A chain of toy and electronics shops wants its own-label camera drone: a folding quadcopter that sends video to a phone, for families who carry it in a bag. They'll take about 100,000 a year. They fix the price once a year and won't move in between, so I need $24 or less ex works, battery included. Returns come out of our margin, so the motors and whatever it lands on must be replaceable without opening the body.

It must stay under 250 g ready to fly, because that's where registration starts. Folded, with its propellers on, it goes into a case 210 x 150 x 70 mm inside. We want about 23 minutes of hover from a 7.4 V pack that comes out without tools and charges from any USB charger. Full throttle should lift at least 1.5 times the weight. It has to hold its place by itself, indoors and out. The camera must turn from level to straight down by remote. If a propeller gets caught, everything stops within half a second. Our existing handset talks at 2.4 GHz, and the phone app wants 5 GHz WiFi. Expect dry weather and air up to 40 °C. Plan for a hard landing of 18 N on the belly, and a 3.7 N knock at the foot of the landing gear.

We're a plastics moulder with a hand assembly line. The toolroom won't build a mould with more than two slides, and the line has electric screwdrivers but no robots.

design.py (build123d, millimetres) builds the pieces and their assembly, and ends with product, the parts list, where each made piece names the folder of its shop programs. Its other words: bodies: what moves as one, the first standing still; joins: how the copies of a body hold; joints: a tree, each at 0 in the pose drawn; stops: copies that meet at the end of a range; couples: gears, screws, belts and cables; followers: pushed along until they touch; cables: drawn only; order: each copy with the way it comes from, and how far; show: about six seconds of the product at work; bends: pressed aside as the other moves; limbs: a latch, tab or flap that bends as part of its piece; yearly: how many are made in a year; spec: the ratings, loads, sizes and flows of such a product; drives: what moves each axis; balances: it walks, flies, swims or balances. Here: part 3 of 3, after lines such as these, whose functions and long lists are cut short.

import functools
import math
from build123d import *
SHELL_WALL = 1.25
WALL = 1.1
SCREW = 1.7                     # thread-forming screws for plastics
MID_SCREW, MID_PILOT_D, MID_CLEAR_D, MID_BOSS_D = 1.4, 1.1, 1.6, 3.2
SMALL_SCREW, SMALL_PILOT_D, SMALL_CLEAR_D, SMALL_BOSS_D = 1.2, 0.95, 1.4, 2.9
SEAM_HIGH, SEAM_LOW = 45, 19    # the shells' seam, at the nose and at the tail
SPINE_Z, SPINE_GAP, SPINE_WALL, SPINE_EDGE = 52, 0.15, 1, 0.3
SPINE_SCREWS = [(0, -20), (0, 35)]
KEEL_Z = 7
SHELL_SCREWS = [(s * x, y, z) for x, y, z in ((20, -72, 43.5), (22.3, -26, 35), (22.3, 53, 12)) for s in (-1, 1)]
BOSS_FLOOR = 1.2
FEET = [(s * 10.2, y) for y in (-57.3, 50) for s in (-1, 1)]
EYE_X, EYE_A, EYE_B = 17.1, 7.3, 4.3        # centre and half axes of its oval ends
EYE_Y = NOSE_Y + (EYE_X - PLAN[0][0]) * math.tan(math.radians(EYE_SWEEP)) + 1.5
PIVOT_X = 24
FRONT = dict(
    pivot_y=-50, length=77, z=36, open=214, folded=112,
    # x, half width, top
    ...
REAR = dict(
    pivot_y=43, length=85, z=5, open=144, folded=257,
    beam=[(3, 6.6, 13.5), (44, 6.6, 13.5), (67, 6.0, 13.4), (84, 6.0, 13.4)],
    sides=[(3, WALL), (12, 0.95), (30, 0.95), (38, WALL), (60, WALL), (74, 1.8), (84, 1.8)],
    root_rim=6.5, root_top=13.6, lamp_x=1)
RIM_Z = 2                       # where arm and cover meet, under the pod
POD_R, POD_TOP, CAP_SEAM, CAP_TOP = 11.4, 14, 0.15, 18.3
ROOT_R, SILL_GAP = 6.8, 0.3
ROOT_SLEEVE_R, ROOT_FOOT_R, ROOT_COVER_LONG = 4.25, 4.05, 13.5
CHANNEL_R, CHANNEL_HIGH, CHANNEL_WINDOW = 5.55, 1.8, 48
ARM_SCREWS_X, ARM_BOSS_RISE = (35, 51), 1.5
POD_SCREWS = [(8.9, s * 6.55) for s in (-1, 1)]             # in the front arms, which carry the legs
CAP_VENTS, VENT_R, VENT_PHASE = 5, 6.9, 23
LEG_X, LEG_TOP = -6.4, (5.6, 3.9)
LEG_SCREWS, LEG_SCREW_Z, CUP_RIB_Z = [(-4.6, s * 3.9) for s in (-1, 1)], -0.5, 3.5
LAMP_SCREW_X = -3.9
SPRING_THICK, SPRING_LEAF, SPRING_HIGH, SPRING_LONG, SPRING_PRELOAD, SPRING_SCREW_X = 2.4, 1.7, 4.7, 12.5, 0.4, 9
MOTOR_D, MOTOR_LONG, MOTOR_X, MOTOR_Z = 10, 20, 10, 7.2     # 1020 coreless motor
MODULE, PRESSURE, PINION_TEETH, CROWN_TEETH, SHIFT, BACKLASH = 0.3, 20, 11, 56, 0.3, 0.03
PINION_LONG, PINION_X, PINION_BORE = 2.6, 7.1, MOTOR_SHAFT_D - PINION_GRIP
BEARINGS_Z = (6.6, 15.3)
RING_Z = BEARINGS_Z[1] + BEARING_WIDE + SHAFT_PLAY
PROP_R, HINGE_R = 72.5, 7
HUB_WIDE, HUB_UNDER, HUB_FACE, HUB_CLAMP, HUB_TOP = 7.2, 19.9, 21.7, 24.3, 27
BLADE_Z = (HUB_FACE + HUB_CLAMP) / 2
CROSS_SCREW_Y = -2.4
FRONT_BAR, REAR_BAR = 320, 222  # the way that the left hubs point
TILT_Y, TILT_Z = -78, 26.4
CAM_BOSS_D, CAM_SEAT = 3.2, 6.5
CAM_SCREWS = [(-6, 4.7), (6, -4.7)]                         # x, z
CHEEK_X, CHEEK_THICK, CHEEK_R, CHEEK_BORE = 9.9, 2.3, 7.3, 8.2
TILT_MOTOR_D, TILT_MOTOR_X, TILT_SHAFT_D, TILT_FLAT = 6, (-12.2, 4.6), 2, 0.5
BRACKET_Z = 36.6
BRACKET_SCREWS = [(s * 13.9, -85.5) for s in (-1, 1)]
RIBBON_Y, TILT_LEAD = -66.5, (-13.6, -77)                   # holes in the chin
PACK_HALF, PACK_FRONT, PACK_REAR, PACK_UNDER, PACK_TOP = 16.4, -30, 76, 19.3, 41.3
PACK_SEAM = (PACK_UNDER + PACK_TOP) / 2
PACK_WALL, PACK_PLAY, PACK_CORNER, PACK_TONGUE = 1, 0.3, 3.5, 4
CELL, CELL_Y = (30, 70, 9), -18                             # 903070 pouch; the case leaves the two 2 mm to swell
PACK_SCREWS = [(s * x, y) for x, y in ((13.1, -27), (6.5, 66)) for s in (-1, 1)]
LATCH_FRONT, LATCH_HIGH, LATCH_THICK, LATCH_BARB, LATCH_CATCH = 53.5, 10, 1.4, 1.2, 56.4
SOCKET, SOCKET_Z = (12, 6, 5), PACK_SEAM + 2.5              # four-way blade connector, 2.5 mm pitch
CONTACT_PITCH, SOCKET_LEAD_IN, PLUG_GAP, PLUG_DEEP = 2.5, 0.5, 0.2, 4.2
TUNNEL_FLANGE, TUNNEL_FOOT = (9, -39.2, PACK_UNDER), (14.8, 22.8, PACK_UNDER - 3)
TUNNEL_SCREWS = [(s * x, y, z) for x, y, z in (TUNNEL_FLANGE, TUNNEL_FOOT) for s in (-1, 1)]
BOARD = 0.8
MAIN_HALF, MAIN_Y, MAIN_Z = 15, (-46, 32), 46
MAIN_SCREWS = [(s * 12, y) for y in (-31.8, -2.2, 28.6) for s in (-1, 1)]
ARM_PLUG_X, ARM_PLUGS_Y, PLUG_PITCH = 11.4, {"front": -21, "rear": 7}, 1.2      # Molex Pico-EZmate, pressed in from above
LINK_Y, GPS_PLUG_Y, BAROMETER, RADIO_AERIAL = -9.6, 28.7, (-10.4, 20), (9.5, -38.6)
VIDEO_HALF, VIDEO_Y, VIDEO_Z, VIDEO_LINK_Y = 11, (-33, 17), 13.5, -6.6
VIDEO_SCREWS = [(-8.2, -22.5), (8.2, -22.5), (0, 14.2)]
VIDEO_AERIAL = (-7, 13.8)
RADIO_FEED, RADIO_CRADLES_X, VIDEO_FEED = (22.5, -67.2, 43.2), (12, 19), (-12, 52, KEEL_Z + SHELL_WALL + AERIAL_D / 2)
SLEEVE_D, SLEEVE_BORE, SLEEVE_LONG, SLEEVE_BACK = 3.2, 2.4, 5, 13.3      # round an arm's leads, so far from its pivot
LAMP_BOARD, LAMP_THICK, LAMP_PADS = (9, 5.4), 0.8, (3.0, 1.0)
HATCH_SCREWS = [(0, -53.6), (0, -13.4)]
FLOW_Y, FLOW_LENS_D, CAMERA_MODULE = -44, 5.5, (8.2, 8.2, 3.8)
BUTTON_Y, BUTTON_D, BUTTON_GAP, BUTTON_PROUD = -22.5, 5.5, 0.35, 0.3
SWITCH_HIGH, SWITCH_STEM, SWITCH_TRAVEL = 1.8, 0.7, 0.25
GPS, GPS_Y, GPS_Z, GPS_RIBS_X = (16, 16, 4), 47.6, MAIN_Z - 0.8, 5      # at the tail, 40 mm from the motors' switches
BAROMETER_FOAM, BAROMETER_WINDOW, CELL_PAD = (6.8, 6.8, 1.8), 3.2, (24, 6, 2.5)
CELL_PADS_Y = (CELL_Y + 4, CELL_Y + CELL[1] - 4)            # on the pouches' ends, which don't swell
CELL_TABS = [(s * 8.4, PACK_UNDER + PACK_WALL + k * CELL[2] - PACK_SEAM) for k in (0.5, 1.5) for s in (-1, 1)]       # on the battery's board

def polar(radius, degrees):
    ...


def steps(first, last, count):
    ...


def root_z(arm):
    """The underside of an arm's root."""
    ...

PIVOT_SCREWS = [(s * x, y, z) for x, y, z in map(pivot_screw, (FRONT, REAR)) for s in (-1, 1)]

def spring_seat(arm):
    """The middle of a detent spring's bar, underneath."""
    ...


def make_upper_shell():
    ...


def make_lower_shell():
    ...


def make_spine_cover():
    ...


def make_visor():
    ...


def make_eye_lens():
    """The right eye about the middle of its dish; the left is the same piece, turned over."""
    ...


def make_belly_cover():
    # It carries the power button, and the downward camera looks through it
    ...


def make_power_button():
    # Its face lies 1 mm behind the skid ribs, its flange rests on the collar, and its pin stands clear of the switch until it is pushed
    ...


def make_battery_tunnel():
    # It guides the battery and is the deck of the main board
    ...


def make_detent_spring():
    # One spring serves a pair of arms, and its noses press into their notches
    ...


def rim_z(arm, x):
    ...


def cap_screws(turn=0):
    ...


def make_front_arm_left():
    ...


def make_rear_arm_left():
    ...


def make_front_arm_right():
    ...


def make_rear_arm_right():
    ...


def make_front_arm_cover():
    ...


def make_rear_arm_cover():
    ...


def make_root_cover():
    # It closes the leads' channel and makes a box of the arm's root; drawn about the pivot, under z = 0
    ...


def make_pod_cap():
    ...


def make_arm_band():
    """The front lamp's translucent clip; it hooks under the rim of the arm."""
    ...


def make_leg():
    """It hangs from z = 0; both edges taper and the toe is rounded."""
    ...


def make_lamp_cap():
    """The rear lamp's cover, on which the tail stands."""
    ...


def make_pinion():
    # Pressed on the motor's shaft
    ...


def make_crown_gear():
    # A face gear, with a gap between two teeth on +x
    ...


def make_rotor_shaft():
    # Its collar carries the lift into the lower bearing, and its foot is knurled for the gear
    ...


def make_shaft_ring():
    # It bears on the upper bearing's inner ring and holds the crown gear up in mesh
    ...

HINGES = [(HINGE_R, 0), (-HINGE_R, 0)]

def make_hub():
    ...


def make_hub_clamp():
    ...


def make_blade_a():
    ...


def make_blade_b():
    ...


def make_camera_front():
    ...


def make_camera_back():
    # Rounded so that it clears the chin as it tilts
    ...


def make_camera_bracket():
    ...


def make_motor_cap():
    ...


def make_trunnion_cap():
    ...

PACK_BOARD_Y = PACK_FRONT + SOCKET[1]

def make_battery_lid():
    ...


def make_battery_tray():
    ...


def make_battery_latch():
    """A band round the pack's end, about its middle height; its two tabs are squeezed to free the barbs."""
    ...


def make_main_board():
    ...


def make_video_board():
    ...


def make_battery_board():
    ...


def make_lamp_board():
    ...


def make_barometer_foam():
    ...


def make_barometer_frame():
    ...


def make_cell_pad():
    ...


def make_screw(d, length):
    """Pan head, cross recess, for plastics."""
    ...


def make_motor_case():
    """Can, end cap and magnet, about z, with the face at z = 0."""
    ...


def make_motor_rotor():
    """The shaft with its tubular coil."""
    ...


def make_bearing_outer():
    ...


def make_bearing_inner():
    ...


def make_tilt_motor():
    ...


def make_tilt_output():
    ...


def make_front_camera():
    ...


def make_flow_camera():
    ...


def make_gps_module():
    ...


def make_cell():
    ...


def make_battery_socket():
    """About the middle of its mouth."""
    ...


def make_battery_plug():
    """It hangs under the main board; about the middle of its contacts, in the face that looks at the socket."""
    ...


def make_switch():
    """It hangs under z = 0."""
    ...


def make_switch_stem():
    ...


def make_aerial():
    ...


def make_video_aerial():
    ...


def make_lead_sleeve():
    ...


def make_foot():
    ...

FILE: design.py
# ---------------------------------------------------------------- places

class Corner:
    """One of the four arms with its drive and propeller. side: -1 left, 1 right."""

    def __init__(self, number, arm, side):
        self.number, self.arm, self.side, self.front = number, arm, side, arm is FRONT
        self.end, self.flank = "front" if self.front else "rear", "left" if side < 0 else "right"
        self.name = f"{self.end} {self.flank}"
        self.hand = -side if self.front else side           # 1 turns anticlockwise, seen from above
        self.pivot = Vector(side * PIVOT_X, arm["pivot_y"], root_z(arm))
        way, bar = (a if side < 0 else 180 - a for a in (arm["open"], FRONT_BAR if self.front else REAR_BAR))
        axis = self.pivot + polar(arm["length"], way)
        self.place = Pos(axis.X, axis.Y, arm["z"]) * Rot(Z=way + 180)
        self.hub = Pos(axis.X, axis.Y, arm["z"]) * Rot(Z=bar + 180 * (side > 0))
        self.blades = [Pos(axis.X, axis.Y, arm["z"] + BLADE_Z) * Rot(Z=bar + a) * Pos(HINGE_R) for a in (0, 180)]
        self.cap = self.place * Rot(Z=side * VENT_PHASE)
        self.motor = self.place * Plane((MOTOR_X, 0, MOTOR_Z), x_dir=(0, 0, -1), z_dir=(1, 0, 0)).location
        self.lamp = self.place * Pos(arm["lamp_x"]) * (Pos(Z=RIM_Z) if self.front else Rot(Z=90) * Rot(X=180))
        self.body = f"{self.end.capitalize()} arm {self.flank}-1"
        self.cover = f"{self.end.capitalize()} arm cover-{1 + (side > 0)}"

    def at(self, x, y, z):
        return (self.place * Pos(x, y, z)).position

    def one(self, piece):
        return f"{piece}-{self.number}"

    def rear(self, piece):
        return f"{piece}-{self.number - 2}"

    def two(self, piece):
        return [f"{piece}-{2 * self.number - k}" for k in (1, 0)]

    def blade_copies(self):
        return [f"Blade {'A' if self.hand > 0 else 'B'}-{k + 2 * (not self.front)}" for k in (1, 2)]


CORNERS = [Corner(1, FRONT, -1), Corner(2, FRONT, 1), Corner(3, REAR, -1), Corner(4, REAR, 1)]
FRONTS, REARS = CORNERS[:2], CORNERS[2:]
HERE, FROM_BELOW, TILT = Location(), Rot(X=180), Pos(0, TILT_Y, TILT_Z)
CHEEKS = [TILT * Plane((s * (CHEEK_X + CHEEK_THICK), 0, 0), (0, s, 0), (s, 0, 0)).location for s in (-1, 1)]
PACK_BOARD_PLACE = Pos(0, PACK_BOARD_Y + BOARD, PACK_SEAM) * Rot(X=90)

if __name__ == "__main__":
    screw, short_screw = make_screw(SCREW, 6), make_screw(SCREW, 5)
    leg_screw, hinge_screw, mid_screw = (make_screw(MID_SCREW, length) for length in (4, 5, 6))
    cap_screw, small_screw, camera_screw = (make_screw(SMALL_SCREW, length) for length in (3.5, 5, 10))
    front_cover, rear_cover, pod_cap, band = make_front_arm_cover(), make_rear_arm_cover(), make_pod_cap(), make_arm_band()
    leg, lamp_cap, lamp_board, spring = make_leg(), make_lamp_cap(), make_lamp_board(), make_detent_spring()
    motor_case, motor_rotor, pinion, crown = make_motor_case(), make_motor_rotor(), make_pinion(), make_crown_gear()
    outer_ring, inner_ring, shaft = make_bearing_outer(), make_bearing_inner(), make_rotor_shaft()
    hub, clamp, blade_a, blade_b = make_hub(), make_hub_clamp(), make_blade_a(), make_blade_b()
    eye, cell, foot, sleeve = make_eye_lens(), make_cell(), make_foot(), make_lead_sleeve()
    root_cover, shaft_ring, cell_pad = make_root_cover(), make_shaft_ring(), make_cell_pad()
    assembly = Compound(children=[
        HERE * make_lower_shell(),  # Lower shell-1
        HERE * make_upper_shell(),  # Upper shell-1
        HERE * make_spine_cover(),  # Spine cover-1
        HERE * make_belly_cover(),  # Belly cover-1
        HERE * make_battery_tunnel(),  # Battery tunnel-1
        HERE * make_visor(),  # Visor-1
        *[Pos(s * EYE_X, EYE_Y, SEAM_HIGH) * Rot(Y=180 * (s < 0)) * eye for s in (-1, 1)],  # Eye lens
        *[Pos(spring_seat(arm)) * spring for arm in (FRONT, REAR)],  # Detent spring
        *[Pos(x, y, KEEL_Z) * foot for x, y in FEET],  # Foot
        Pos(0, BUTTON_Y) * make_power_button(),  # Power button-1
        Pos(0, BUTTON_Y, VIDEO_Z) * make_switch(),  # Power switch-1
        Pos(0, BUTTON_Y, VIDEO_Z) * make_switch_stem(),  # Switch stem-1
        Pos(Z=MAIN_Z) * make_main_board(),  # Main board-1
        Pos(Z=VIDEO_Z) * make_video_board(),  # Video board-1
        Pos(0, PACK_FRONT - PLUG_GAP, SOCKET_Z) * make_battery_plug(),  # Battery plug-1
        Pos(*BAROMETER, MAIN_Z + BOARD) * make_barometer_frame(),  # Barometer frame-1
        Pos(*BAROMETER, MAIN_Z + BOARD + BAROMETER_FOAM[2]) * make_barometer_foam(),  # Barometer foam-1
        Pos(RADIO_FEED) * Rot(Z=180) * make_aerial(),  # Aerial-1
        Pos(VIDEO_FEED) * make_video_aerial(),  # Video aerial-1
        Pos(0, GPS_Y, GPS_Z) * make_gps_module(),  # GPS module-1
        Pos(0, FLOW_Y, VIDEO_Z - CAMERA_MODULE[2]) * FROM_BELOW * make_flow_camera(),  # Flow camera-1
        CORNERS[0].place * make_front_arm_left(),  # Front arm left-1
        CORNERS[1].place * make_front_arm_right(),  # Front arm right-1
        CORNERS[2].place * make_rear_arm_left(),  # Rear arm left-1
        CORNERS[3].place * make_rear_arm_right(),  # Rear arm right-1
        *[c.place * front_cover for c in FRONTS],  # Front arm cover
        *[c.place * rear_cover for c in REARS],  # Rear arm cover
        *[c.place * Pos(c.arm["length"], 0, c.arm["root_rim"]) * root_cover for c in CORNERS],  # Root cover
        *[c.cap * pod_cap for c in CORNERS],  # Pod cap
        *[c.place * band for c in FRONTS],  # Arm band
        *[c.place * Pos(LEG_X) * leg for c in FRONTS],  # Leg
        *[c.place * lamp_cap for c in REARS],  # Lamp cap
        *[c.lamp * lamp_board for c in CORNERS],  # Lamp board
        *[c.place * Pos(c.arm["length"] - SLEEVE_BACK, 0, c.arm["root_rim"]) * sleeve for c in CORNERS],  # Lead sleeve
        *[c.motor * motor_case for c in CORNERS],  # Motor
        *[c.motor * motor_rotor for c in CORNERS],  # Motor rotor
        *[c.motor * Pos(Z=PINION_X - MOTOR_X) * pinion for c in CORNERS],  # Pinion
        *[c.place * crown for c in CORNERS],  # Crown gear
        *[c.hub * shaft for c in CORNERS],  # Rotor shaft
        *[c.hub * Pos(Z=RING_Z) * FROM_BELOW * shaft_ring for c in CORNERS],  # Shaft ring
        *[c.place * Pos(Z=z) * outer_ring for c in CORNERS for z in BEARINGS_Z],  # Bearing outer ring
        *[c.place * Pos(Z=z) * inner_ring for c in CORNERS for z in BEARINGS_Z],  # Bearing inner ring
        *[c.hub * hub for c in CORNERS],  # Hub
        *[c.hub * clamp for c in CORNERS],  # Hub clamp
        *[place * blade_a for c in CORNERS if c.hand > 0 for place in c.blades],  # Blade A
        *[place * blade_b for c in CORNERS if c.hand < 0 for place in c.blades],  # Blade B
        TILT * make_camera_bracket(),  # Camera bracket-1
        CHEEKS[0] * make_motor_cap(),  # Motor cap-1
        CHEEKS[1] * make_trunnion_cap(),  # Trunnion cap-1
        TILT * make_camera_front(),  # Camera front-1
        TILT * make_camera_back(),  # Camera back-1
        TILT * Pos(Y=-7.4) * Rot(X=90) * make_front_camera(),  # Front camera-1
        TILT * make_tilt_motor(),  # Tilt motor-1
        TILT * make_tilt_output(),  # Tilt output-1
        HERE * make_battery_tray(),  # Battery tray-1
        HERE * make_battery_lid(),  # Battery lid-1
        Pos(Z=PACK_SEAM) * make_battery_latch(),  # Battery latch-1
        *[Pos(0, CELL_Y + CELL[1] / 2, PACK_UNDER + PACK_WALL + k * CELL[2]) * cell for k in (0, 1)],  # Cell
        *[Pos(0, y, PACK_UNDER + PACK_WALL + 2 * CELL[2]) * cell_pad for y in CELL_PADS_Y],  # Cell pad
        PACK_BOARD_PLACE * make_battery_board(),  # Battery board-1
        Pos(0, PACK_FRONT, SOCKET_Z) * make_battery_socket(),  # Battery socket-1
        *[Pos(x, y, z - BOSS_FLOOR) * FROM_BELOW * screw for x, y, z in SHELL_SCREWS],  # Shell screw
        *[Pos(x, y, z - BOSS_FLOOR) * FROM_BELOW * screw for x, y, z in PIVOT_SCREWS],  # Pivot screw
        *[Pos(x, y, SPINE_Z - SHELL_WALL) * FROM_BELOW * short_screw for x, y in SPINE_SCREWS],  # Spine screw
        *[Pos(x, y, KEEL_Z - WALL) * FROM_BELOW * short_screw for x, y in HATCH_SCREWS],  # Belly screw
        *[Pos(x, y, BRACKET_Z) * FROM_BELOW * mid_screw for x, y in BRACKET_SCREWS],  # Bracket screw

        *[Pos(x, y, z + WALL) * screw for x, y, z in TUNNEL_SCREWS],  # Tunnel screw
        *[Pos(x, y, MAIN_Z + BOARD) * short_screw for x, y in MAIN_SCREWS],  # Main board screw
        *[Pos(x, y, VIDEO_Z + BOARD) * short_screw for x, y in VIDEO_SCREWS],  # Video board screw
        *[Pos(spring_seat(arm) + (s * SPRING_SCREW_X, 0, SPRING_THICK)) * screw for arm in (FRONT, REAR) for s in (-1, 1)],  # Spring screw
        *[c.place * Pos(x, 0, rim_z(c.arm, x) + ARM_BOSS_RISE - 1) * FROM_BELOW * screw for c in CORNERS for x in ARM_SCREWS_X],  # Arm screw
        *[c.place * Pos(x, y, RIM_Z - WALL) * FROM_BELOW * small_screw for c in FRONTS for x, y in POD_SCREWS],  # Pod screw
        *[c.cap * Pos(p.X, p.Y, POD_TOP - WALL) * FROM_BELOW * cap_screw for c in CORNERS for p in cap_screws()],  # Cap screw
        *[c.place * Pos(x, y, LEG_SCREW_Z) * FROM_BELOW * leg_screw for c in FRONTS for x, y in LEG_SCREWS],  # Leg screw
        *[c.place * Pos(LAMP_SCREW_X, 0, WALL) * cap_screw for c in REARS],  # Lamp screw
        *[c.hub * Pos(x, y, HUB_UNDER) * FROM_BELOW * hinge_screw for c in CORNERS for x, y in HINGES],  # Blade screw
        *[c.hub * Pos(0, CROSS_SCREW_Y, BLADE_Z) * Rot(X=90) * small_screw for c in CORNERS],  # Hub screw
        *[TILT * Pos(x, CAM_SEAT, z) * Rot(X=-90) * camera_screw for x, z in CAM_SCREWS],  # Camera screw
        *[Pos(x, y, PACK_SEAM - 2) * FROM_BELOW * screw for x, y in PACK_SCREWS],  # Battery screw
    ])


# ---------------------------------------------------------------- product

UP, DOWN, AHEAD, ASTERN = (0, 0, 1), (0, 0, -1), (0, -1, 0), (0, 1, 0)
GEAR_RATIO = CROWN_TEETH / PINION_TEETH
SILVER, BLACK = "#c9cacc paint", "#262626 plastic"


def copies(piece, count, first=1):
    return [f"{piece}-{k}" for k in range(first, first + count)]


def made(name, material, finish, **more):
    return {name: dict(folder=name.lower().replace(" ", "_"), material=material, finish=finish, **more)}


def put(what, way=None, travel=30):
    what = [what] if isinstance(what, str) else what
    return {"put": what, "from": tuple(way), "travel": travel} if way else {"put": what}


def group(name, way, travel, *order):
    return [{"group": name, "steps": list(order)}, put(f"@{name}", way, travel)]


def parked(c):
    """Both blades laid side by side: the front ones over their arm, the rear ones beyond their pod."""
    return {f"{c.name} rotor": -16 if c.front else -30, f"{c.name} blade 1": 90, f"{c.name} blade 2": -90}


def fold_angle(c):
    return abs(c.arm["folded"] - c.arm["open"])


def corner_bodies(c):
    extras = ([c.one("Leg"), *c.two("Leg screw"), c.one("Arm band"), *c.two("Pod screw")] if c.front
              else [c.rear("Lamp cap"), c.rear("Lamp screw")])
    return {
        f"{c.name} arm": [c.body, c.cover, c.one("Root cover"), c.one("Pod cap"), c.one("Motor"), c.one("Lamp board"), c.one("Lead sleeve"),
                          *c.two("Bearing outer ring"), *c.two("Arm screw"), *c.two("Cap screw"), *extras],
        f"{c.name} rotor": [c.one("Rotor shaft"), c.one("Shaft ring"), c.one("Crown gear"), c.one("Hub"), c.one("Hub clamp"), c.one("Hub screw"),
                            *c.two("Bearing inner ring"), *c.two("Blade screw")],
        f"{c.name} motor": [c.one("Motor rotor"), c.one("Pinion")],
        **{f"{c.name} blade {k}": [copy] for k, copy in enumerate(c.blade_copies(), 1)}}


def corner_joins(c):
    # The bearings are only a push fit: their shoulders and the shaft's collar and ring trap them
    return [[c.one("Pinion"), c.one("Motor rotor"), "press"],
            *([c.one(part), c.one("Rotor shaft"), "press"] for part in ("Crown gear", "Shaft ring")),
            *([part, c.body, "press"] for part in (c.one("Motor"), *c.two("Bearing outer ring"))),
            [c.one("Lamp board"), c.cover, "glue"], [c.one("Root cover"), c.body, "glue"], [c.one("Lead sleeve"), c.one("Root cover"), "glue"],
            *([[c.one("Arm band"), c.body, "snap"]] if c.front else [])]


def corner_joints(c):
    arm, rotor, spin = f"{c.name} arm", f"{c.name} rotor", (0, 0, c.hand)
    return [
        # The craft is picked up to be folded; the detent holds each arm only at the two ends of its swing
        dict(name=f"{c.name} fold", type="hinge", on="frame", moves=arm, at=c.pivot + (0, 0, 4), axis=(0, 0, -c.hand),
             range=[0, fold_angle(c)], after=parked(c), lifted=True, holds_by=[f"Detent spring-{2 - c.front}", c.body]),
        dict(name=rotor, type="hinge", on=arm, moves=rotor, at=c.at(0, 0, sum(BEARINGS_Z) / 2), axis=spin),
        dict(name=f"{c.name} motor", type="hinge", on=arm, moves=f"{c.name} motor", at=c.motor.position,
             axis=(c.at(1, 0, 0) - c.at(0, 0, 0)) * c.hand),
        # A blade swings freely, and spinning pulls it straight; 90 degrees each way is all that folding asks of it
        *(dict(name=f"{c.name} blade {k}", type="hinge", on=rotor, moves=f"{c.name} blade {k}", at=place.position, axis=spin,
               range=[-90, 90], holds_by="load") for k, place in enumerate(c.blades, 1))]


def arm_order(c):
    lower, upper = zip(c.two("Bearing outer ring"), c.two("Bearing inner ring"))
    along = c.at(0, 0, 0) - c.at(1, 0, 0)
    foot = ([put(c.one("Leg"), DOWN, 10), put(c.two("Leg screw"), DOWN, 45)] if c.front else
            [put(c.rear("Lamp cap"), DOWN, 10), put(c.rear("Lamp screw"), UP, 10)])
    return group(
        f"{c.name} arm", UP, 60,
        put(c.body), put(list(lower), DOWN), put(list(upper), UP), put(c.one("Pod cap"), UP), put(c.two("Cap screw"), DOWN, 15),
        *group(f"{c.name} motor", DOWN, 30, put([c.one("Motor"), c.one("Motor rotor")]), put(c.one("Pinion"), along, 10)),
        *group(f"{c.name} shaft", DOWN, 35, put(c.one("Rotor shaft")), put(c.one("Crown gear"), DOWN, 10)),
        put(c.one("Shaft ring"), UP, 15),
        *group(f"{c.name} root", DOWN, 15, put(c.one("Root cover")), put(c.one("Lead sleeve"), UP, 10)),
        *group(f"{c.name} cover", DOWN, 20, put(c.cover), put(c.one("Lamp board"), UP if c.front else DOWN, 10), *foot),
        put(c.two("Arm screw"), DOWN, 15), *([put(c.two("Pod screw"), DOWN, 15), put(c.one("Arm band"), UP)] if c.front else []))


def propeller_order(c):
    across = (c.hub * Pos(Y=-1)).position - c.hub.position
    return [*group(f"{c.name} propeller", UP, 20, put(c.one("Hub clamp")), put(c.blade_copies(), DOWN, 10), put(c.one("Hub"), DOWN, 10),
                   put(c.two("Blade screw"), DOWN, 10)),
            put(c.one("Hub screw"), across, 8)]


def lead(d, colour, *stretches):
    """A cable through stretches (body, points); at each point it heads halfway between its neighbours."""
    spots = [(body, Vector(p)) for body, points in stretches for p in points]
    legs = [(b - a).normalized() for (_, a), (_, b) in zip(spots, spots[1:])]
    ways = [(a + b).normalized() for a, b in zip([legs[0], *legs], [*legs, legs[-1]])]
    return {"d": d, "finish": f"{colour} plastic", "through": [[body, p, way] for (body, p), way in zip(spots, ways)]}


def bundled(middle, across, up):
    """The way of one lead in a bundle that follows the points of middle without twisting."""
    spots, side, way_points = [Vector(p) for p in middle], None, []
    for before, spot, after in zip([spots[0], *spots], spots, [*spots[1:], spots[-1]]):
        way = (after - before).normalized()
        side = (Vector(UP).cross(way) if side is None else side - way * side.dot(way)).normalized()
        way_points.append(spot + side * across + way.cross(side) * up)
    return way_points


def arm_lead(c, d, colour, start, s, tier, pole):
    """From a motor (tier 1) or a lamp (-1) along the side s of the arm, round the pivot's sleeve, and through a loop of slack to the plug.
    The plug's ways are: motor plus (pole 1), motor minus (-1), lamp plus, lamp minus."""
    length, rim, y, row = c.arm["length"], c.arm["root_rim"], c.arm["pivot_y"], ARM_PLUGS_Y[c.end]
    mid, low = rim_z(c.arm, ARM_SCREWS_X[1]) + 2.7 + 0.5 * tier, rim + 0.8 + 0.4 * tier
    sleeve = [(length - SLEEVE_BACK + k * SLEEVE_LONG, s * 0.45, rim + SLEEVE_D / 2 + 0.4 * tier) for k in (0, 1)]
    channel = [polar((ROOT_SLEEVE_R + CHANNEL_R) / 2, s * angle) + (length, 0, low) for angle in (140, 115, 90, 65, 40)]
    inside = [*start, (ARM_SCREWS_X[1], s * 3.1, mid), *sleeve, (length - CHANNEL_R - 0.3, s * 1.3, low + 0.1), *channel,
              (length + ROOT_R + 0.6, s * 0.9, low)]
    z, top = c.arm["z"] + rim + 0.8, MAIN_Z + BOARD + 0.8
    if c.front:
        loop = [(14.5, y + 4.6, z), (11, y + 3.4, z), (7.4, y + 1.8, z - 0.3), (4, y + 3.4, z - 0.3), (3.4, y + 7, z), (6.8, y + 9.8, z + 1),
                (13.5, y + 11.5, z + 3.5), (17.6, -33, 44.6), (18.8, row - 7, 47), (18.2, row - 2.8, top)]
    else:
        loop = [(15, y - 4.6, z), (11.4, y - 3.6, z), (9.4, y + 0.6, z), (9.2, y + 5.6, z + 0.2), (11.6, y + 8.6, z + 0.8),
                (15, y + 7.6, z + 2.2), (15, y + 4, z + 3.6), (12.4, y + 0.6, z + 3.6), (12.4, y - 4, z + 2.4), (13, y - 9, z - 0.3),
                (12.6, y - 13, z - 0.6), (11.2, TUNNEL_FOOT[1], z - 0.4), (12.8, 18, z), (16.6, row + 5, 15), (19.2, row + 1, 19),
                (19.3, row, 27), (19.2, row, 42), (18.6, row, top - 1.8)]
    plug_y = row - c.side * (tier + pole / 2) * PLUG_PITCH
    landing = [(c.side * x, plug_y, top) for x in (MAIN_HALF, ARM_PLUG_X + 2)]
    outside = bundled([(c.side * x, y, z) for x, y, z in loop], 0.45 * s, 0.4 * tier)
    return lead(d, colour, (f"{c.name} arm", [c.at(*p) for p in inside]), ("frame", outside + landing))


def corner_leads(c):
    # Red, white and yellow are plus. Every motor lies with its marked tag on the arm's side 1: with plus there it turns clockwise,
    # seen from its shaft, and its rotor anticlockwise. The other diagonal has minus there
    back, leads = MOTOR_X + MOTOR_LONG, []
    for pole, colour in zip((1, -1), ("red", "blue") if c.hand > 0 else ("white", "black")):
        s = pole * c.hand
        start = [(back, s * 3.2, MOTOR_Z), (ARM_SCREWS_X[0], s * 3.3, MOTOR_Z)]
        leads.append(arm_lead(c, 0.8, colour, start, s, 1, pole))
    # The rear lamp's leads are glued down on the floor of the gear cup with neutral-cure silicone, clear of the crown gear
    floor = WALL + 0.3
    for pole, colour in zip((1, -1), ("yellow", "green")):
        s = -pole
        x = c.arm["lamp_x"] + (LAMP_PADS[0] if c.front else s * LAMP_PADS[1])
        start = ([(x, s * LAMP_PADS[1], RIM_Z + LAMP_THICK), (x + 1.4, s * 2.2, RIM_Z + 2)] if c.front else
                 [(x, LAMP_PADS[0], 0), (x + 0.2, LAMP_PADS[0], floor), (x + 2, 2.5 + s * 0.4, floor + 0.1), (6.5, 0.8 + s * 1.8, floor + 0.1),
                  (9.5, s * 2.95, 2.5), (14, s * 3.1, 2.5), (back - 1, s * 3.2, 2.5), (ARM_SCREWS_X[0], s * 3.5, 4.2)])
        leads.append(arm_lead(c, 0.5, colour, start, s, -1, pole))
    return leads


BOARD_TOP, VIDEO_TOP = MAIN_Z + BOARD, VIDEO_Z + BOARD
BODY_LEADS = [
    lead(0.25, "#b87a1e", ("camera", [(0, TILT_Y - 4, TILT_Z + 4.1), (0, TILT_Y - 1.5, TILT_Z + 4.8), (0, TILT_Y + 2.5, TILT_Z + 3),
                                      (0, TILT_Y + 4.8, TILT_Z + 0.2), (0, TILT_Y + 7.2, TILT_Z)]),
         ("frame", [(0, -68, 22), (0, -64.8, 24), (0, RIBBON_Y, 31.5), (0, RIBBON_Y, 36.4), (0, -64.8, 37.9), (0, -60, 35), (0, -52, 23),
                    (0, -40, 16), (0, VIDEO_Y[0] + 0.5, VIDEO_TOP + 0.6)])),
    lead(0.25, "#b87a1e", ("frame", [(0, FLOW_Y + 4.1, VIDEO_Z - 0.6), (0, -38.3, 12.2), (0, -36.6, 10.2), (0, -34.6, 12.2),
                                     (0, VIDEO_Y[0] + 0.5, VIDEO_Z - 0.6)])),
    *(lead(0.4, colour, ("frame", [(TILT_MOTOR_X[0], TILT_Y + s * 0.4, TILT_Z), (-13.4, TILT_Y + s * 0.4, TILT_Z + 1.4),
                                   (-13.4, TILT_Y + s * 0.4, TILT_Z + 6), (TILT_LEAD[0], TILT_LEAD[1] + s * 0.4, 37.5),
                                   (TILT_LEAD[0], TILT_LEAD[1] + s * 0.4, 41.5), (-13 + s * 0.3, -71, 47), (-15 + s * 0.3, -50, 49.6),
                                   (-16.5 + s * 0.3, -32, 49.6), (-19.4 + s * 0.3, -18, 49.4), (-18.4, LINK_Y + s * 0.6 - 1.2, BOARD_TOP + 1),
                                   (-MAIN_HALF, LINK_Y + s * PLUG_PITCH / 2, BOARD_TOP + 0.8),
                                   (-ARM_PLUG_X - 2, LINK_Y + s * PLUG_PITCH / 2, BOARD_TOP + 0.8)]))
      for s, colour in zip((-1, 1), ("red", "black"))),
    *(lead(0.6, colour, ("frame", [(VIDEO_HALF - 0.5, VIDEO_LINK_Y + y, VIDEO_TOP + 1.4), (15, VIDEO_LINK_Y + y, VIDEO_TOP + 1.8),
                                   (19.6, VIDEO_LINK_Y + y - 1, 22), (20.2, LINK_Y + y, 43), (18.3, LINK_Y + y, BOARD_TOP + 1.2),
                                   (MAIN_HALF - 0.5, LINK_Y + y, BOARD_TOP + 1.4)]))
      for y, colour in zip(steps(-2.5, 2.5, 5), ("red", "black", "yellow", "green", "blue", "white"))),
    lead(0.6, "grey", ("frame", [(-GPS[0] / 2, GPS_Y - 2, GPS_Z + 0.8), (-11.5, GPS_Y - 3.5, GPS_Z + 1), (-11.5, GPS_Y - 9, GPS_Z + 1.6),
                                 (-4, GPS_PLUG_Y + 8.6, BOARD_TOP + 1), (0, GPS_PLUG_Y + 5.4, BOARD_TOP + 1.4),
                                 (0, GPS_PLUG_Y + 2.8, BOARD_TOP + 1.4)])),
    # The aerials' coaxial leads
    lead(0.8, "black", ("frame", [(*RADIO_AERIAL, BOARD_TOP + 1.3), (10.5, -48, BOARD_TOP + 1.6), (15, -56, 47.6), (22, -60, 46.4),
                                  (25.8, -63.2, 45), (25.1, RADIO_FEED[1] + 0.8, 43.8), RADIO_FEED])),
    lead(0.8, "black", ("frame", [(*VIDEO_AERIAL, VIDEO_TOP + 1.3), (-8.6, 18, VIDEO_TOP + 1), (-10, 25, 16), (-11.6, 30.5, 18),
                                  (-12, 37, 18), (-13, 48, 17.8), (-16.6, VIDEO_FEED[1] + 0.6, 14.4),
                                  (-15.4, VIDEO_FEED[1] + 0.4, VIDEO_FEED[2] + 1.2), VIDEO_FEED])),
    # Insulation on the cells' tabs
    *(lead(1.6, colour, ("battery", [(x, CELL_Y, PACK_SEAM + z), (x, PACK_BOARD_Y + BOARD, PACK_SEAM + z)]))
      for colour, (x, z) in zip(("black", "white", "red", "white"), CELL_TABS))]

MOTOR = "1020 coreless brushed DC motor with solder tags, 7.4 V, 2.6 mN m at 41000 rpm, 2.2 A"
BEARING = "ball bearing MR52ZZ 2x5x2.5"
TILT_DRIVE = "DC gear motor 6 mm, 700:1, 3.3 V 50 mA, with slip clutch"
SWITCH = "tact switch 5.2x5.2x2.5, 3.4 N, 12 V 50 mA"
LONG_SCREW, SHORT_SCREW = {"bought": "TAPPING 1.7x6"}, {"bought": "TAPPING 1.7x5"}
EVERY = lambda each: [item for c in CORNERS for item in each(c)]
ALL_ROTORS = lambda turns: {f"{c.name} rotor": 360 * turns for c in CORNERS}
TAB_ANGLE, TAB_ROOT = 4.2, PACK_REAR - PACK_CORNER

product = {
    "name": "Folding camera quadcopter",
    "yearly": 100000,
    "balances": True,       # it flies
    "pieces": {
        **{name: entry for piece in ("Lower shell", "Upper shell", "Spine cover", "Belly cover", "Front arm left", "Front arm right",
                                     "Rear arm left", "Rear arm right", "Front arm cover", "Rear arm cover", "Root cover", "Leg",
                                     "Camera bracket", "Motor cap", "Trunnion cap", "Camera front", "Camera back", "Battery tray",
                                     "Battery lid")
           for name, entry in made(piece, "ABS", SILVER).items()},
        **made("Pod cap", "ABS", SILVER, inside=BLACK),
        **made("Battery tunnel", "ABS", BLACK), **made("Visor", "ABS", "#0c0c0c plastic"),
        **made("Power button", "ABS", "dark grey plastic"), **made("Battery latch", "ABS", "dark grey plastic"),
        **made("Eye lens", "PC", "#303034 plastic"), **made("Lamp cap", "PC", "white plastic"),
        **made("Arm band", "PA6", "white plastic"),
        # It is thick and stiff: only its two leaves give, by 0.4 mm as fitted and 0.95 mm at most
        **made("Detent spring", "acetal (POM)", "white plastic", flexible=True),
        **made("Crown gear", "acetal (POM)", "white plastic"), **made("Pinion", "brass C360", "brass"),
        **made("Rotor shaft", "stainless steel 304", "stainless steel"), **made("Shaft ring", "brass C360", "brass"),
        **made("Hub", "PA6", "#161616 plastic"), **made("Hub clamp", "PA6", "#161616 plastic"),
        # Black nylon stands sunlight and knocks, and fills the blades' thin trailing edges
        **made("Blade A", "PA6", "#303030 plastic"), **made("Blade B", "PA6", "#303030 plastic"),
        **made("Main board", "FR4", "green"), **made("Video board", "FR4", "green"),
        **made("Battery board", "FR4", "green"), **made("Lamp board", "FR4", "green"),
        **made("Barometer frame", "foam", "black foam"), **made("Barometer foam", "foam", "black foam"),
        **made("Cell pad", "foam", "black foam"),
        "Motor": {"bought": MOTOR, "finish": "nickel", "material": "steel", "grams": 7},
        "Motor rotor": {"bought": MOTOR, "finish": "copper", "material": "steel", "grams": 1.5},
        "Bearing outer ring": {"bought": BEARING, "finish": "steel", "material": "steel", "grams": 0.12},
        "Bearing inner ring": {"bought": BEARING, "finish": "steel", "material": "steel", "grams": 0.08},
        "Tilt motor": {"bought": TILT_DRIVE, "finish": "nickel", "material": "steel", "grams": 1.4},
        "Tilt output": {"bought": TILT_DRIVE, "finish": "black plastic", "material": "acetal", "grams": 0.1},
        "Front camera": {"bought": "camera module 1280x1080, 120 degree M7 lens, 3.3 V 0.3 W", "finish": "#101418 plastic", "grams": 0.9},
        "Flow camera": {"bought": "optical flow camera module, 3.3 V 0.1 W", "finish": "#101418 plastic", "grams": 0.6},
        "GPS module": {"bought": "GPS and compass module with ceramic patch 16x16x4, 3.3 V 0.1 W", "finish": "beige plastic", "grams": 4},
        "Cell": {"bought": "lithium polymer pouch cell 903070, 3.7 V 1800 mAh 15C", "finish": "aluminium", "grams": 33},
        "Battery socket": {"bought": "battery blade socket with lead-ins, 4 ways, 2.5 mm pitch, 7 A a way", "finish": "black plastic", "grams": 0.6},
        "Battery plug": {"bought": "battery blade plug, 4 ways, 2.5 mm pitch, 7 A a way", "finish": "black plastic", "grams": 1.2},
        "Power switch": {"bought": SWITCH, "finish": "steel", "grams": 0.1},
        "Switch stem": {"bought": SWITCH, "finish": "black plastic", "grams": 0.01},
        "Aerial": {"bought": "2.4 GHz sleeve dipole antenna, coaxial lead with U.FL plug", "finish": "brass", "material": "brass", "grams": 0.4},
        "Video aerial": {"bought": "5 GHz sleeve dipole antenna, coaxial lead with U.FL plug", "finish": "brass", "material": "brass",
                         "grams": 0.2},
        "Lead sleeve": {"bought": "PVC cable sleeve 2.4x3.2x5", "finish": "black plastic", "material": "PVC", "grams": 0.02},
        "Foot": {"bought": "FOOT 4x3", "finish": "black rubber"},
        "Shell screw": LONG_SCREW, "Pivot screw": LONG_SCREW, "Tunnel screw": LONG_SCREW, "Arm screw": LONG_SCREW, "Battery screw": LONG_SCREW,
        "Bracket screw": {"bought": "TAPPING 1.4x6", "finish": "blackened steel"},
        "Spine screw": SHORT_SCREW, "Belly screw": SHORT_SCREW, "Main board screw": SHORT_SCREW,
        "Video board screw": SHORT_SCREW, "Spring screw": LONG_SCREW,
        "Blade screw": {"bought": "TAPPING 1.4x5", "finish": "blackened steel"}, "Leg screw": {"bought": "TAPPING 1.4x4"},
        "Hub screw": {"bought": "TAPPING 1.2x5"}, "Pod screw": {"bought": "TAPPING 1.2x5"},
        "Cap screw": {"bought": "TAPPING 1.2x3.5"}, "Lamp screw": {"bought": "TAPPING 1.2x3.5"},
        "Camera screw": {"bought": "TAPPING 1.2x10"}},
    "bodies": {
        "frame": ["Lower shell-1"],
        **{name: parts for c in CORNERS for name, parts in corner_bodies(c).items()},
        "camera": ["Camera front-1", "Camera back-1", "Front camera-1", "Tilt output-1", *copies("Camera screw", 2)],
        "battery": ["Battery tray-1", "Battery lid-1", "Battery latch-1", "Battery board-1", "Battery socket-1",
                    *copies("Cell pad", 2), *copies("Cell", 2), *copies("Battery screw", 4)],
        "button": ["Power button-1"], "switch stem": ["Switch stem-1"]},
    "joins": [
        *EVERY(corner_joins),
        *([eye, "Visor-1", "glue"] for eye in copies("Eye lens", 2)),
        *([cap, "Camera bracket-1", "glue"] for cap in ("Motor cap-1", "Trunnion cap-1")), ["Tilt motor-1", "Motor cap-1", "glue"],
        ["Front camera-1", "Camera front-1", "glue"], ["Flow camera-1", "Video board-1", "glue"],
        ["Battery plug-1", "Main board-1", "solder"], ["Power switch-1", "Video board-1", "solder"],
        *([part, "Battery board-1", "solder"] for part in ("Battery socket-1", *copies("Cell", 2))),
        # These are self-adhesive or taped, and can be peeled off
        *([foot, "Lower shell-1", "glue"] for foot in copies("Foot", 4)),
        ["GPS module-1", "Battery tunnel-1", "glue"], ["Aerial-1", "Lower shell-1", "glue"], ["Video aerial-1", "Lower shell-1", "glue"],
        ["Barometer frame-1", "Main board-1", "glue"], ["Barometer foam-1", "Barometer frame-1", "glue"],
        ["Cell-1", "Battery tray-1", "glue"], ["Cell-2", "Cell-1", "glue"],
        *([pad, "Cell-2", "glue"] for pad in copies("Cell pad", 2))],
    "joints": [
        *EVERY(corner_joints),
        dict(name="camera tilt", type="hinge", on="frame", moves="camera", at=TILT.position, axis=(1, 0, 0), range=[0, 90]),
        dict(name="battery", type="slide", on="frame", moves="battery", at=(0, 20, PACK_SEAM), axis=ASTERN, range=[0, 92],
             comes_out=True, after={"left tab": TAB_ANGLE, "right tab": TAB_ANGLE}, holds_by=["Battery latch-1", "Upper shell-1"]),
        dict(name="power button", type="slide", on="frame", moves="button", at=(0, BUTTON_Y, KEEL_Z), axis=UP,
             range=[0, BUTTON_GAP + SWITCH_TRAVEL]),
        dict(name="switch stem", type="slide", on="frame", moves="switch stem", at=(0, BUTTON_Y, VIDEO_Z - SWITCH_HIGH), axis=UP,
             range=[0, SWITCH_TRAVEL], holds_by=["Switch stem-1", "Power switch-1"])],
    "followers": [dict(joint="switch stem", between=["Switch stem-1", "Power button-1"], toward=-1)],
    "limbs": [dict(name=f"{flank} tab", of="Battery latch-1", at=(s * (PACK_HALF - LATCH_THICK / 2), TAB_ROOT, 0), axis=(0, 0, -s),
                   box=[(s * PACK_HALF - 1.8, LATCH_FRONT - 1, -6), (s * PACK_HALF + 1.8, TAB_ROOT, 6)], range=[0, TAB_ANGLE])
              for flank, s in (("left", -1), ("right", 1))],
    "stops": [*(dict(joint=f"{c.name} fold", at=angle, between=[c.body, "Lower shell-1"]) for c in CORNERS for angle in (0, fold_angle(c))),
              dict(joint="camera tilt", at=0, between=["Camera front-1", "Camera bracket-1"]),
              dict(joint="camera tilt", at=90, between=["Camera back-1", "Camera bracket-1"]),
              dict(joint="battery", at=0, between=["Battery lid-1", "Battery tunnel-1"]),
              dict(joint="power button", at=0, between=["Power button-1", "Belly cover-1"])],
    "bends": [[f"Detent spring-{2 - c.front}", c.body] for c in CORNERS],
    "couples": [dict(follows=f"{c.name} motor", drive=f"{c.name} rotor", ratio=GEAR_RATIO,
                     between=[c.one("Pinion"), c.one("Crown gear")]) for c in CORNERS],
    # At the propeller: 1.6 and 2.6 mN m of the motor, through 56:11 at 85%. Hovering takes 6.6 mN m at 6,300 rpm;
    # full throttle gives 11 mN m at 8,100 rpm, and lifts 1.7 times the weight.
    "drives": [*(dict(joint=f"{c.name} rotor", by=[c.one("Motor"), c.one("Motor rotor")], rated=0.007, peak=0.011, speed=48600)
                 for c in CORNERS),
               dict(joint="camera tilt", by=["Tilt motor-1", "Tilt output-1"], rated=0.012, peak=0.02, speed=30)],
    # VBAT   7.4 V, 4.5 A hovering and 9 A at full throttle: cells, battery board (guard, 15 A fuse), socket and plug (two ways a pole),
    #        main board. Each motor hangs between VBAT and its own MOSFET and shunt, by two leads through its arm and pivot.
    #        An amplifier reads each shunt, 0.4 V/A. A blocked motor would draw 7 A: the processor holds it to 3 A, and stops all four after 0.3 s of that.
    # Lamps  VBAT behind a 100 mA self-resetting fuse, 10 mA each, by the other two leads of each arm.
    # +3V3   0.3 A from the main board's converter: processor, inertial sensor, barometer, 2.4 GHz receiver; the GPS, by its ribbon;
    #        the tilt motor, through an H-bridge and two leads.
    # Video  VBAT, 0.35 A, behind a 750 mA self-resetting fuse, by the link ribbon to the video board's converters:
    #        H.264 processor, 5 GHz WiFi module, and a ribbon to each camera.
    # Charge 5 V, 1.5 A, at the pack's micro-USB socket; the charger on the battery board balances the cells and watches their heat.
    # Stop   The power button puts VBAT on the converter's enable, by the link ribbon, and the processor holds it there.
    #        Switched off, or on the transmitter's stop, the gates are pulled low.
    # Every lead ends in a keyed plug: four ways for each arm, two for the tilt motor, ribbons for cameras, link and GPS, U.FL for the aerials.
    "cables": [*EVERY(corner_leads), *BODY_LEADS],
    "order": [
        put("Lower shell-1"),
        *group("camera unit", DOWN, 30, put("Camera bracket-1"),
               *group("camera", DOWN, 30, put("Camera front-1"), put("Front camera-1", ASTERN), put("Camera back-1", ASTERN),
                      put(copies("Camera screw", 2), ASTERN, 15)),
               *group("tilt drive", (-1, 0, 0), 30, put(["Tilt motor-1", "Tilt output-1"]), put("Motor cap-1", (-1, 0, 0), 10)),
               put("Trunnion cap-1", (1, 0, 0), 10)),
        put(copies("Bracket screw", 2), DOWN),
        *group("belly", DOWN, 20, put("Belly cover-1"), put("Power button-1", UP, 15)),
        put(copies("Belly screw", 2), DOWN), put(copies("Foot", 4), DOWN),
        # The flow camera is plugged into its board on the bench, and then taped to it
        *group("video board", UP, 50, put("Video board-1"), put(["Power switch-1", "Switch stem-1"], DOWN, 10), put("Flow camera-1", DOWN, 10)),
        put(copies("Video board screw", 3), UP, 45), put(["Aerial-1", "Video aerial-1"], UP, 40),
        *EVERY(arm_order),
        put(copies("Detent spring", 2), UP, 40), put(copies("Spring screw", 4), UP, 40),
        put("Battery tunnel-1", UP, 40), put(copies("Tunnel screw", 4), UP, 40),
        *group("main board", UP, 30, put("Main board-1"), put("Battery plug-1", DOWN, 20),
               put("Barometer frame-1", UP, 10), put("Barometer foam-1", UP, 10)),
        # Every plug of the main board goes in now, in full view; no lead runs to the upper shell
        put(copies("Main board screw", 6), UP), put("GPS module-1", UP),
        *group("visor", UP, 20, put("Visor-1"), put(copies("Eye lens", 2), AHEAD, 10)),
        *group("upper shell", UP, 50, put("Upper shell-1"), put("Spine cover-1", UP), put(copies("Spine screw", 2), DOWN, 45)),
        put([*copies("Pivot screw", 4), *copies("Shell screw", 6)], DOWN, 45),
        *EVERY(propeller_order),
        # The cells are soldered to their board on the bench, and go into the tray with it
        *group("battery", ASTERN, 95, put("Battery tray-1"),
               *group("cells", UP, 30, put("Battery board-1"), put("Battery socket-1", AHEAD, 10), put("Cell-1", ASTERN, 10),
                      put("Cell-2", ASTERN, 10), put(copies("Cell pad", 2), UP, 10)),
               put("Battery latch-1", UP), put("Battery lid-1", UP), put(copies("Battery screw", 4), DOWN))],
    "show": [
        {"move": {**ALL_ROTORS(3), "camera tilt": 90}, "seconds": 1.5, "steady": True},
        {"move": {**ALL_ROTORS(6), "camera tilt": 0}, "seconds": 1.5, "steady": True},
        {"move": {name: value + 360 * 7 * name.endswith("rotor") for c in CORNERS for name, value in parked(c).items()}, "seconds": 1},
        {"move": {f"{c.name} fold": fold_angle(c) for c in REARS}, "seconds": 1},
        {"move": {f"{c.name} fold": fold_angle(c) for c in FRONTS}, "seconds": 1}],
    "spec": {"size": [None, None, 60], "grams": 240, "volts": 7.4, "watts": 33, "run_hours": 0.38,
             # A hard landing, and a knock on a leg. The arms give, and by 18 N the belly's rubber feet take the rest
             "loads": [dict(on="Lower shell-1", newtons=18, way=DOWN, at=(0, 0, KEEL_Z + SHELL_WALL)),
                       dict(on="Leg-1", newtons=3.7, way=AHEAD, at=FRONTS[0].at(LEG_X, 0, -FRONT["z"]))]}}
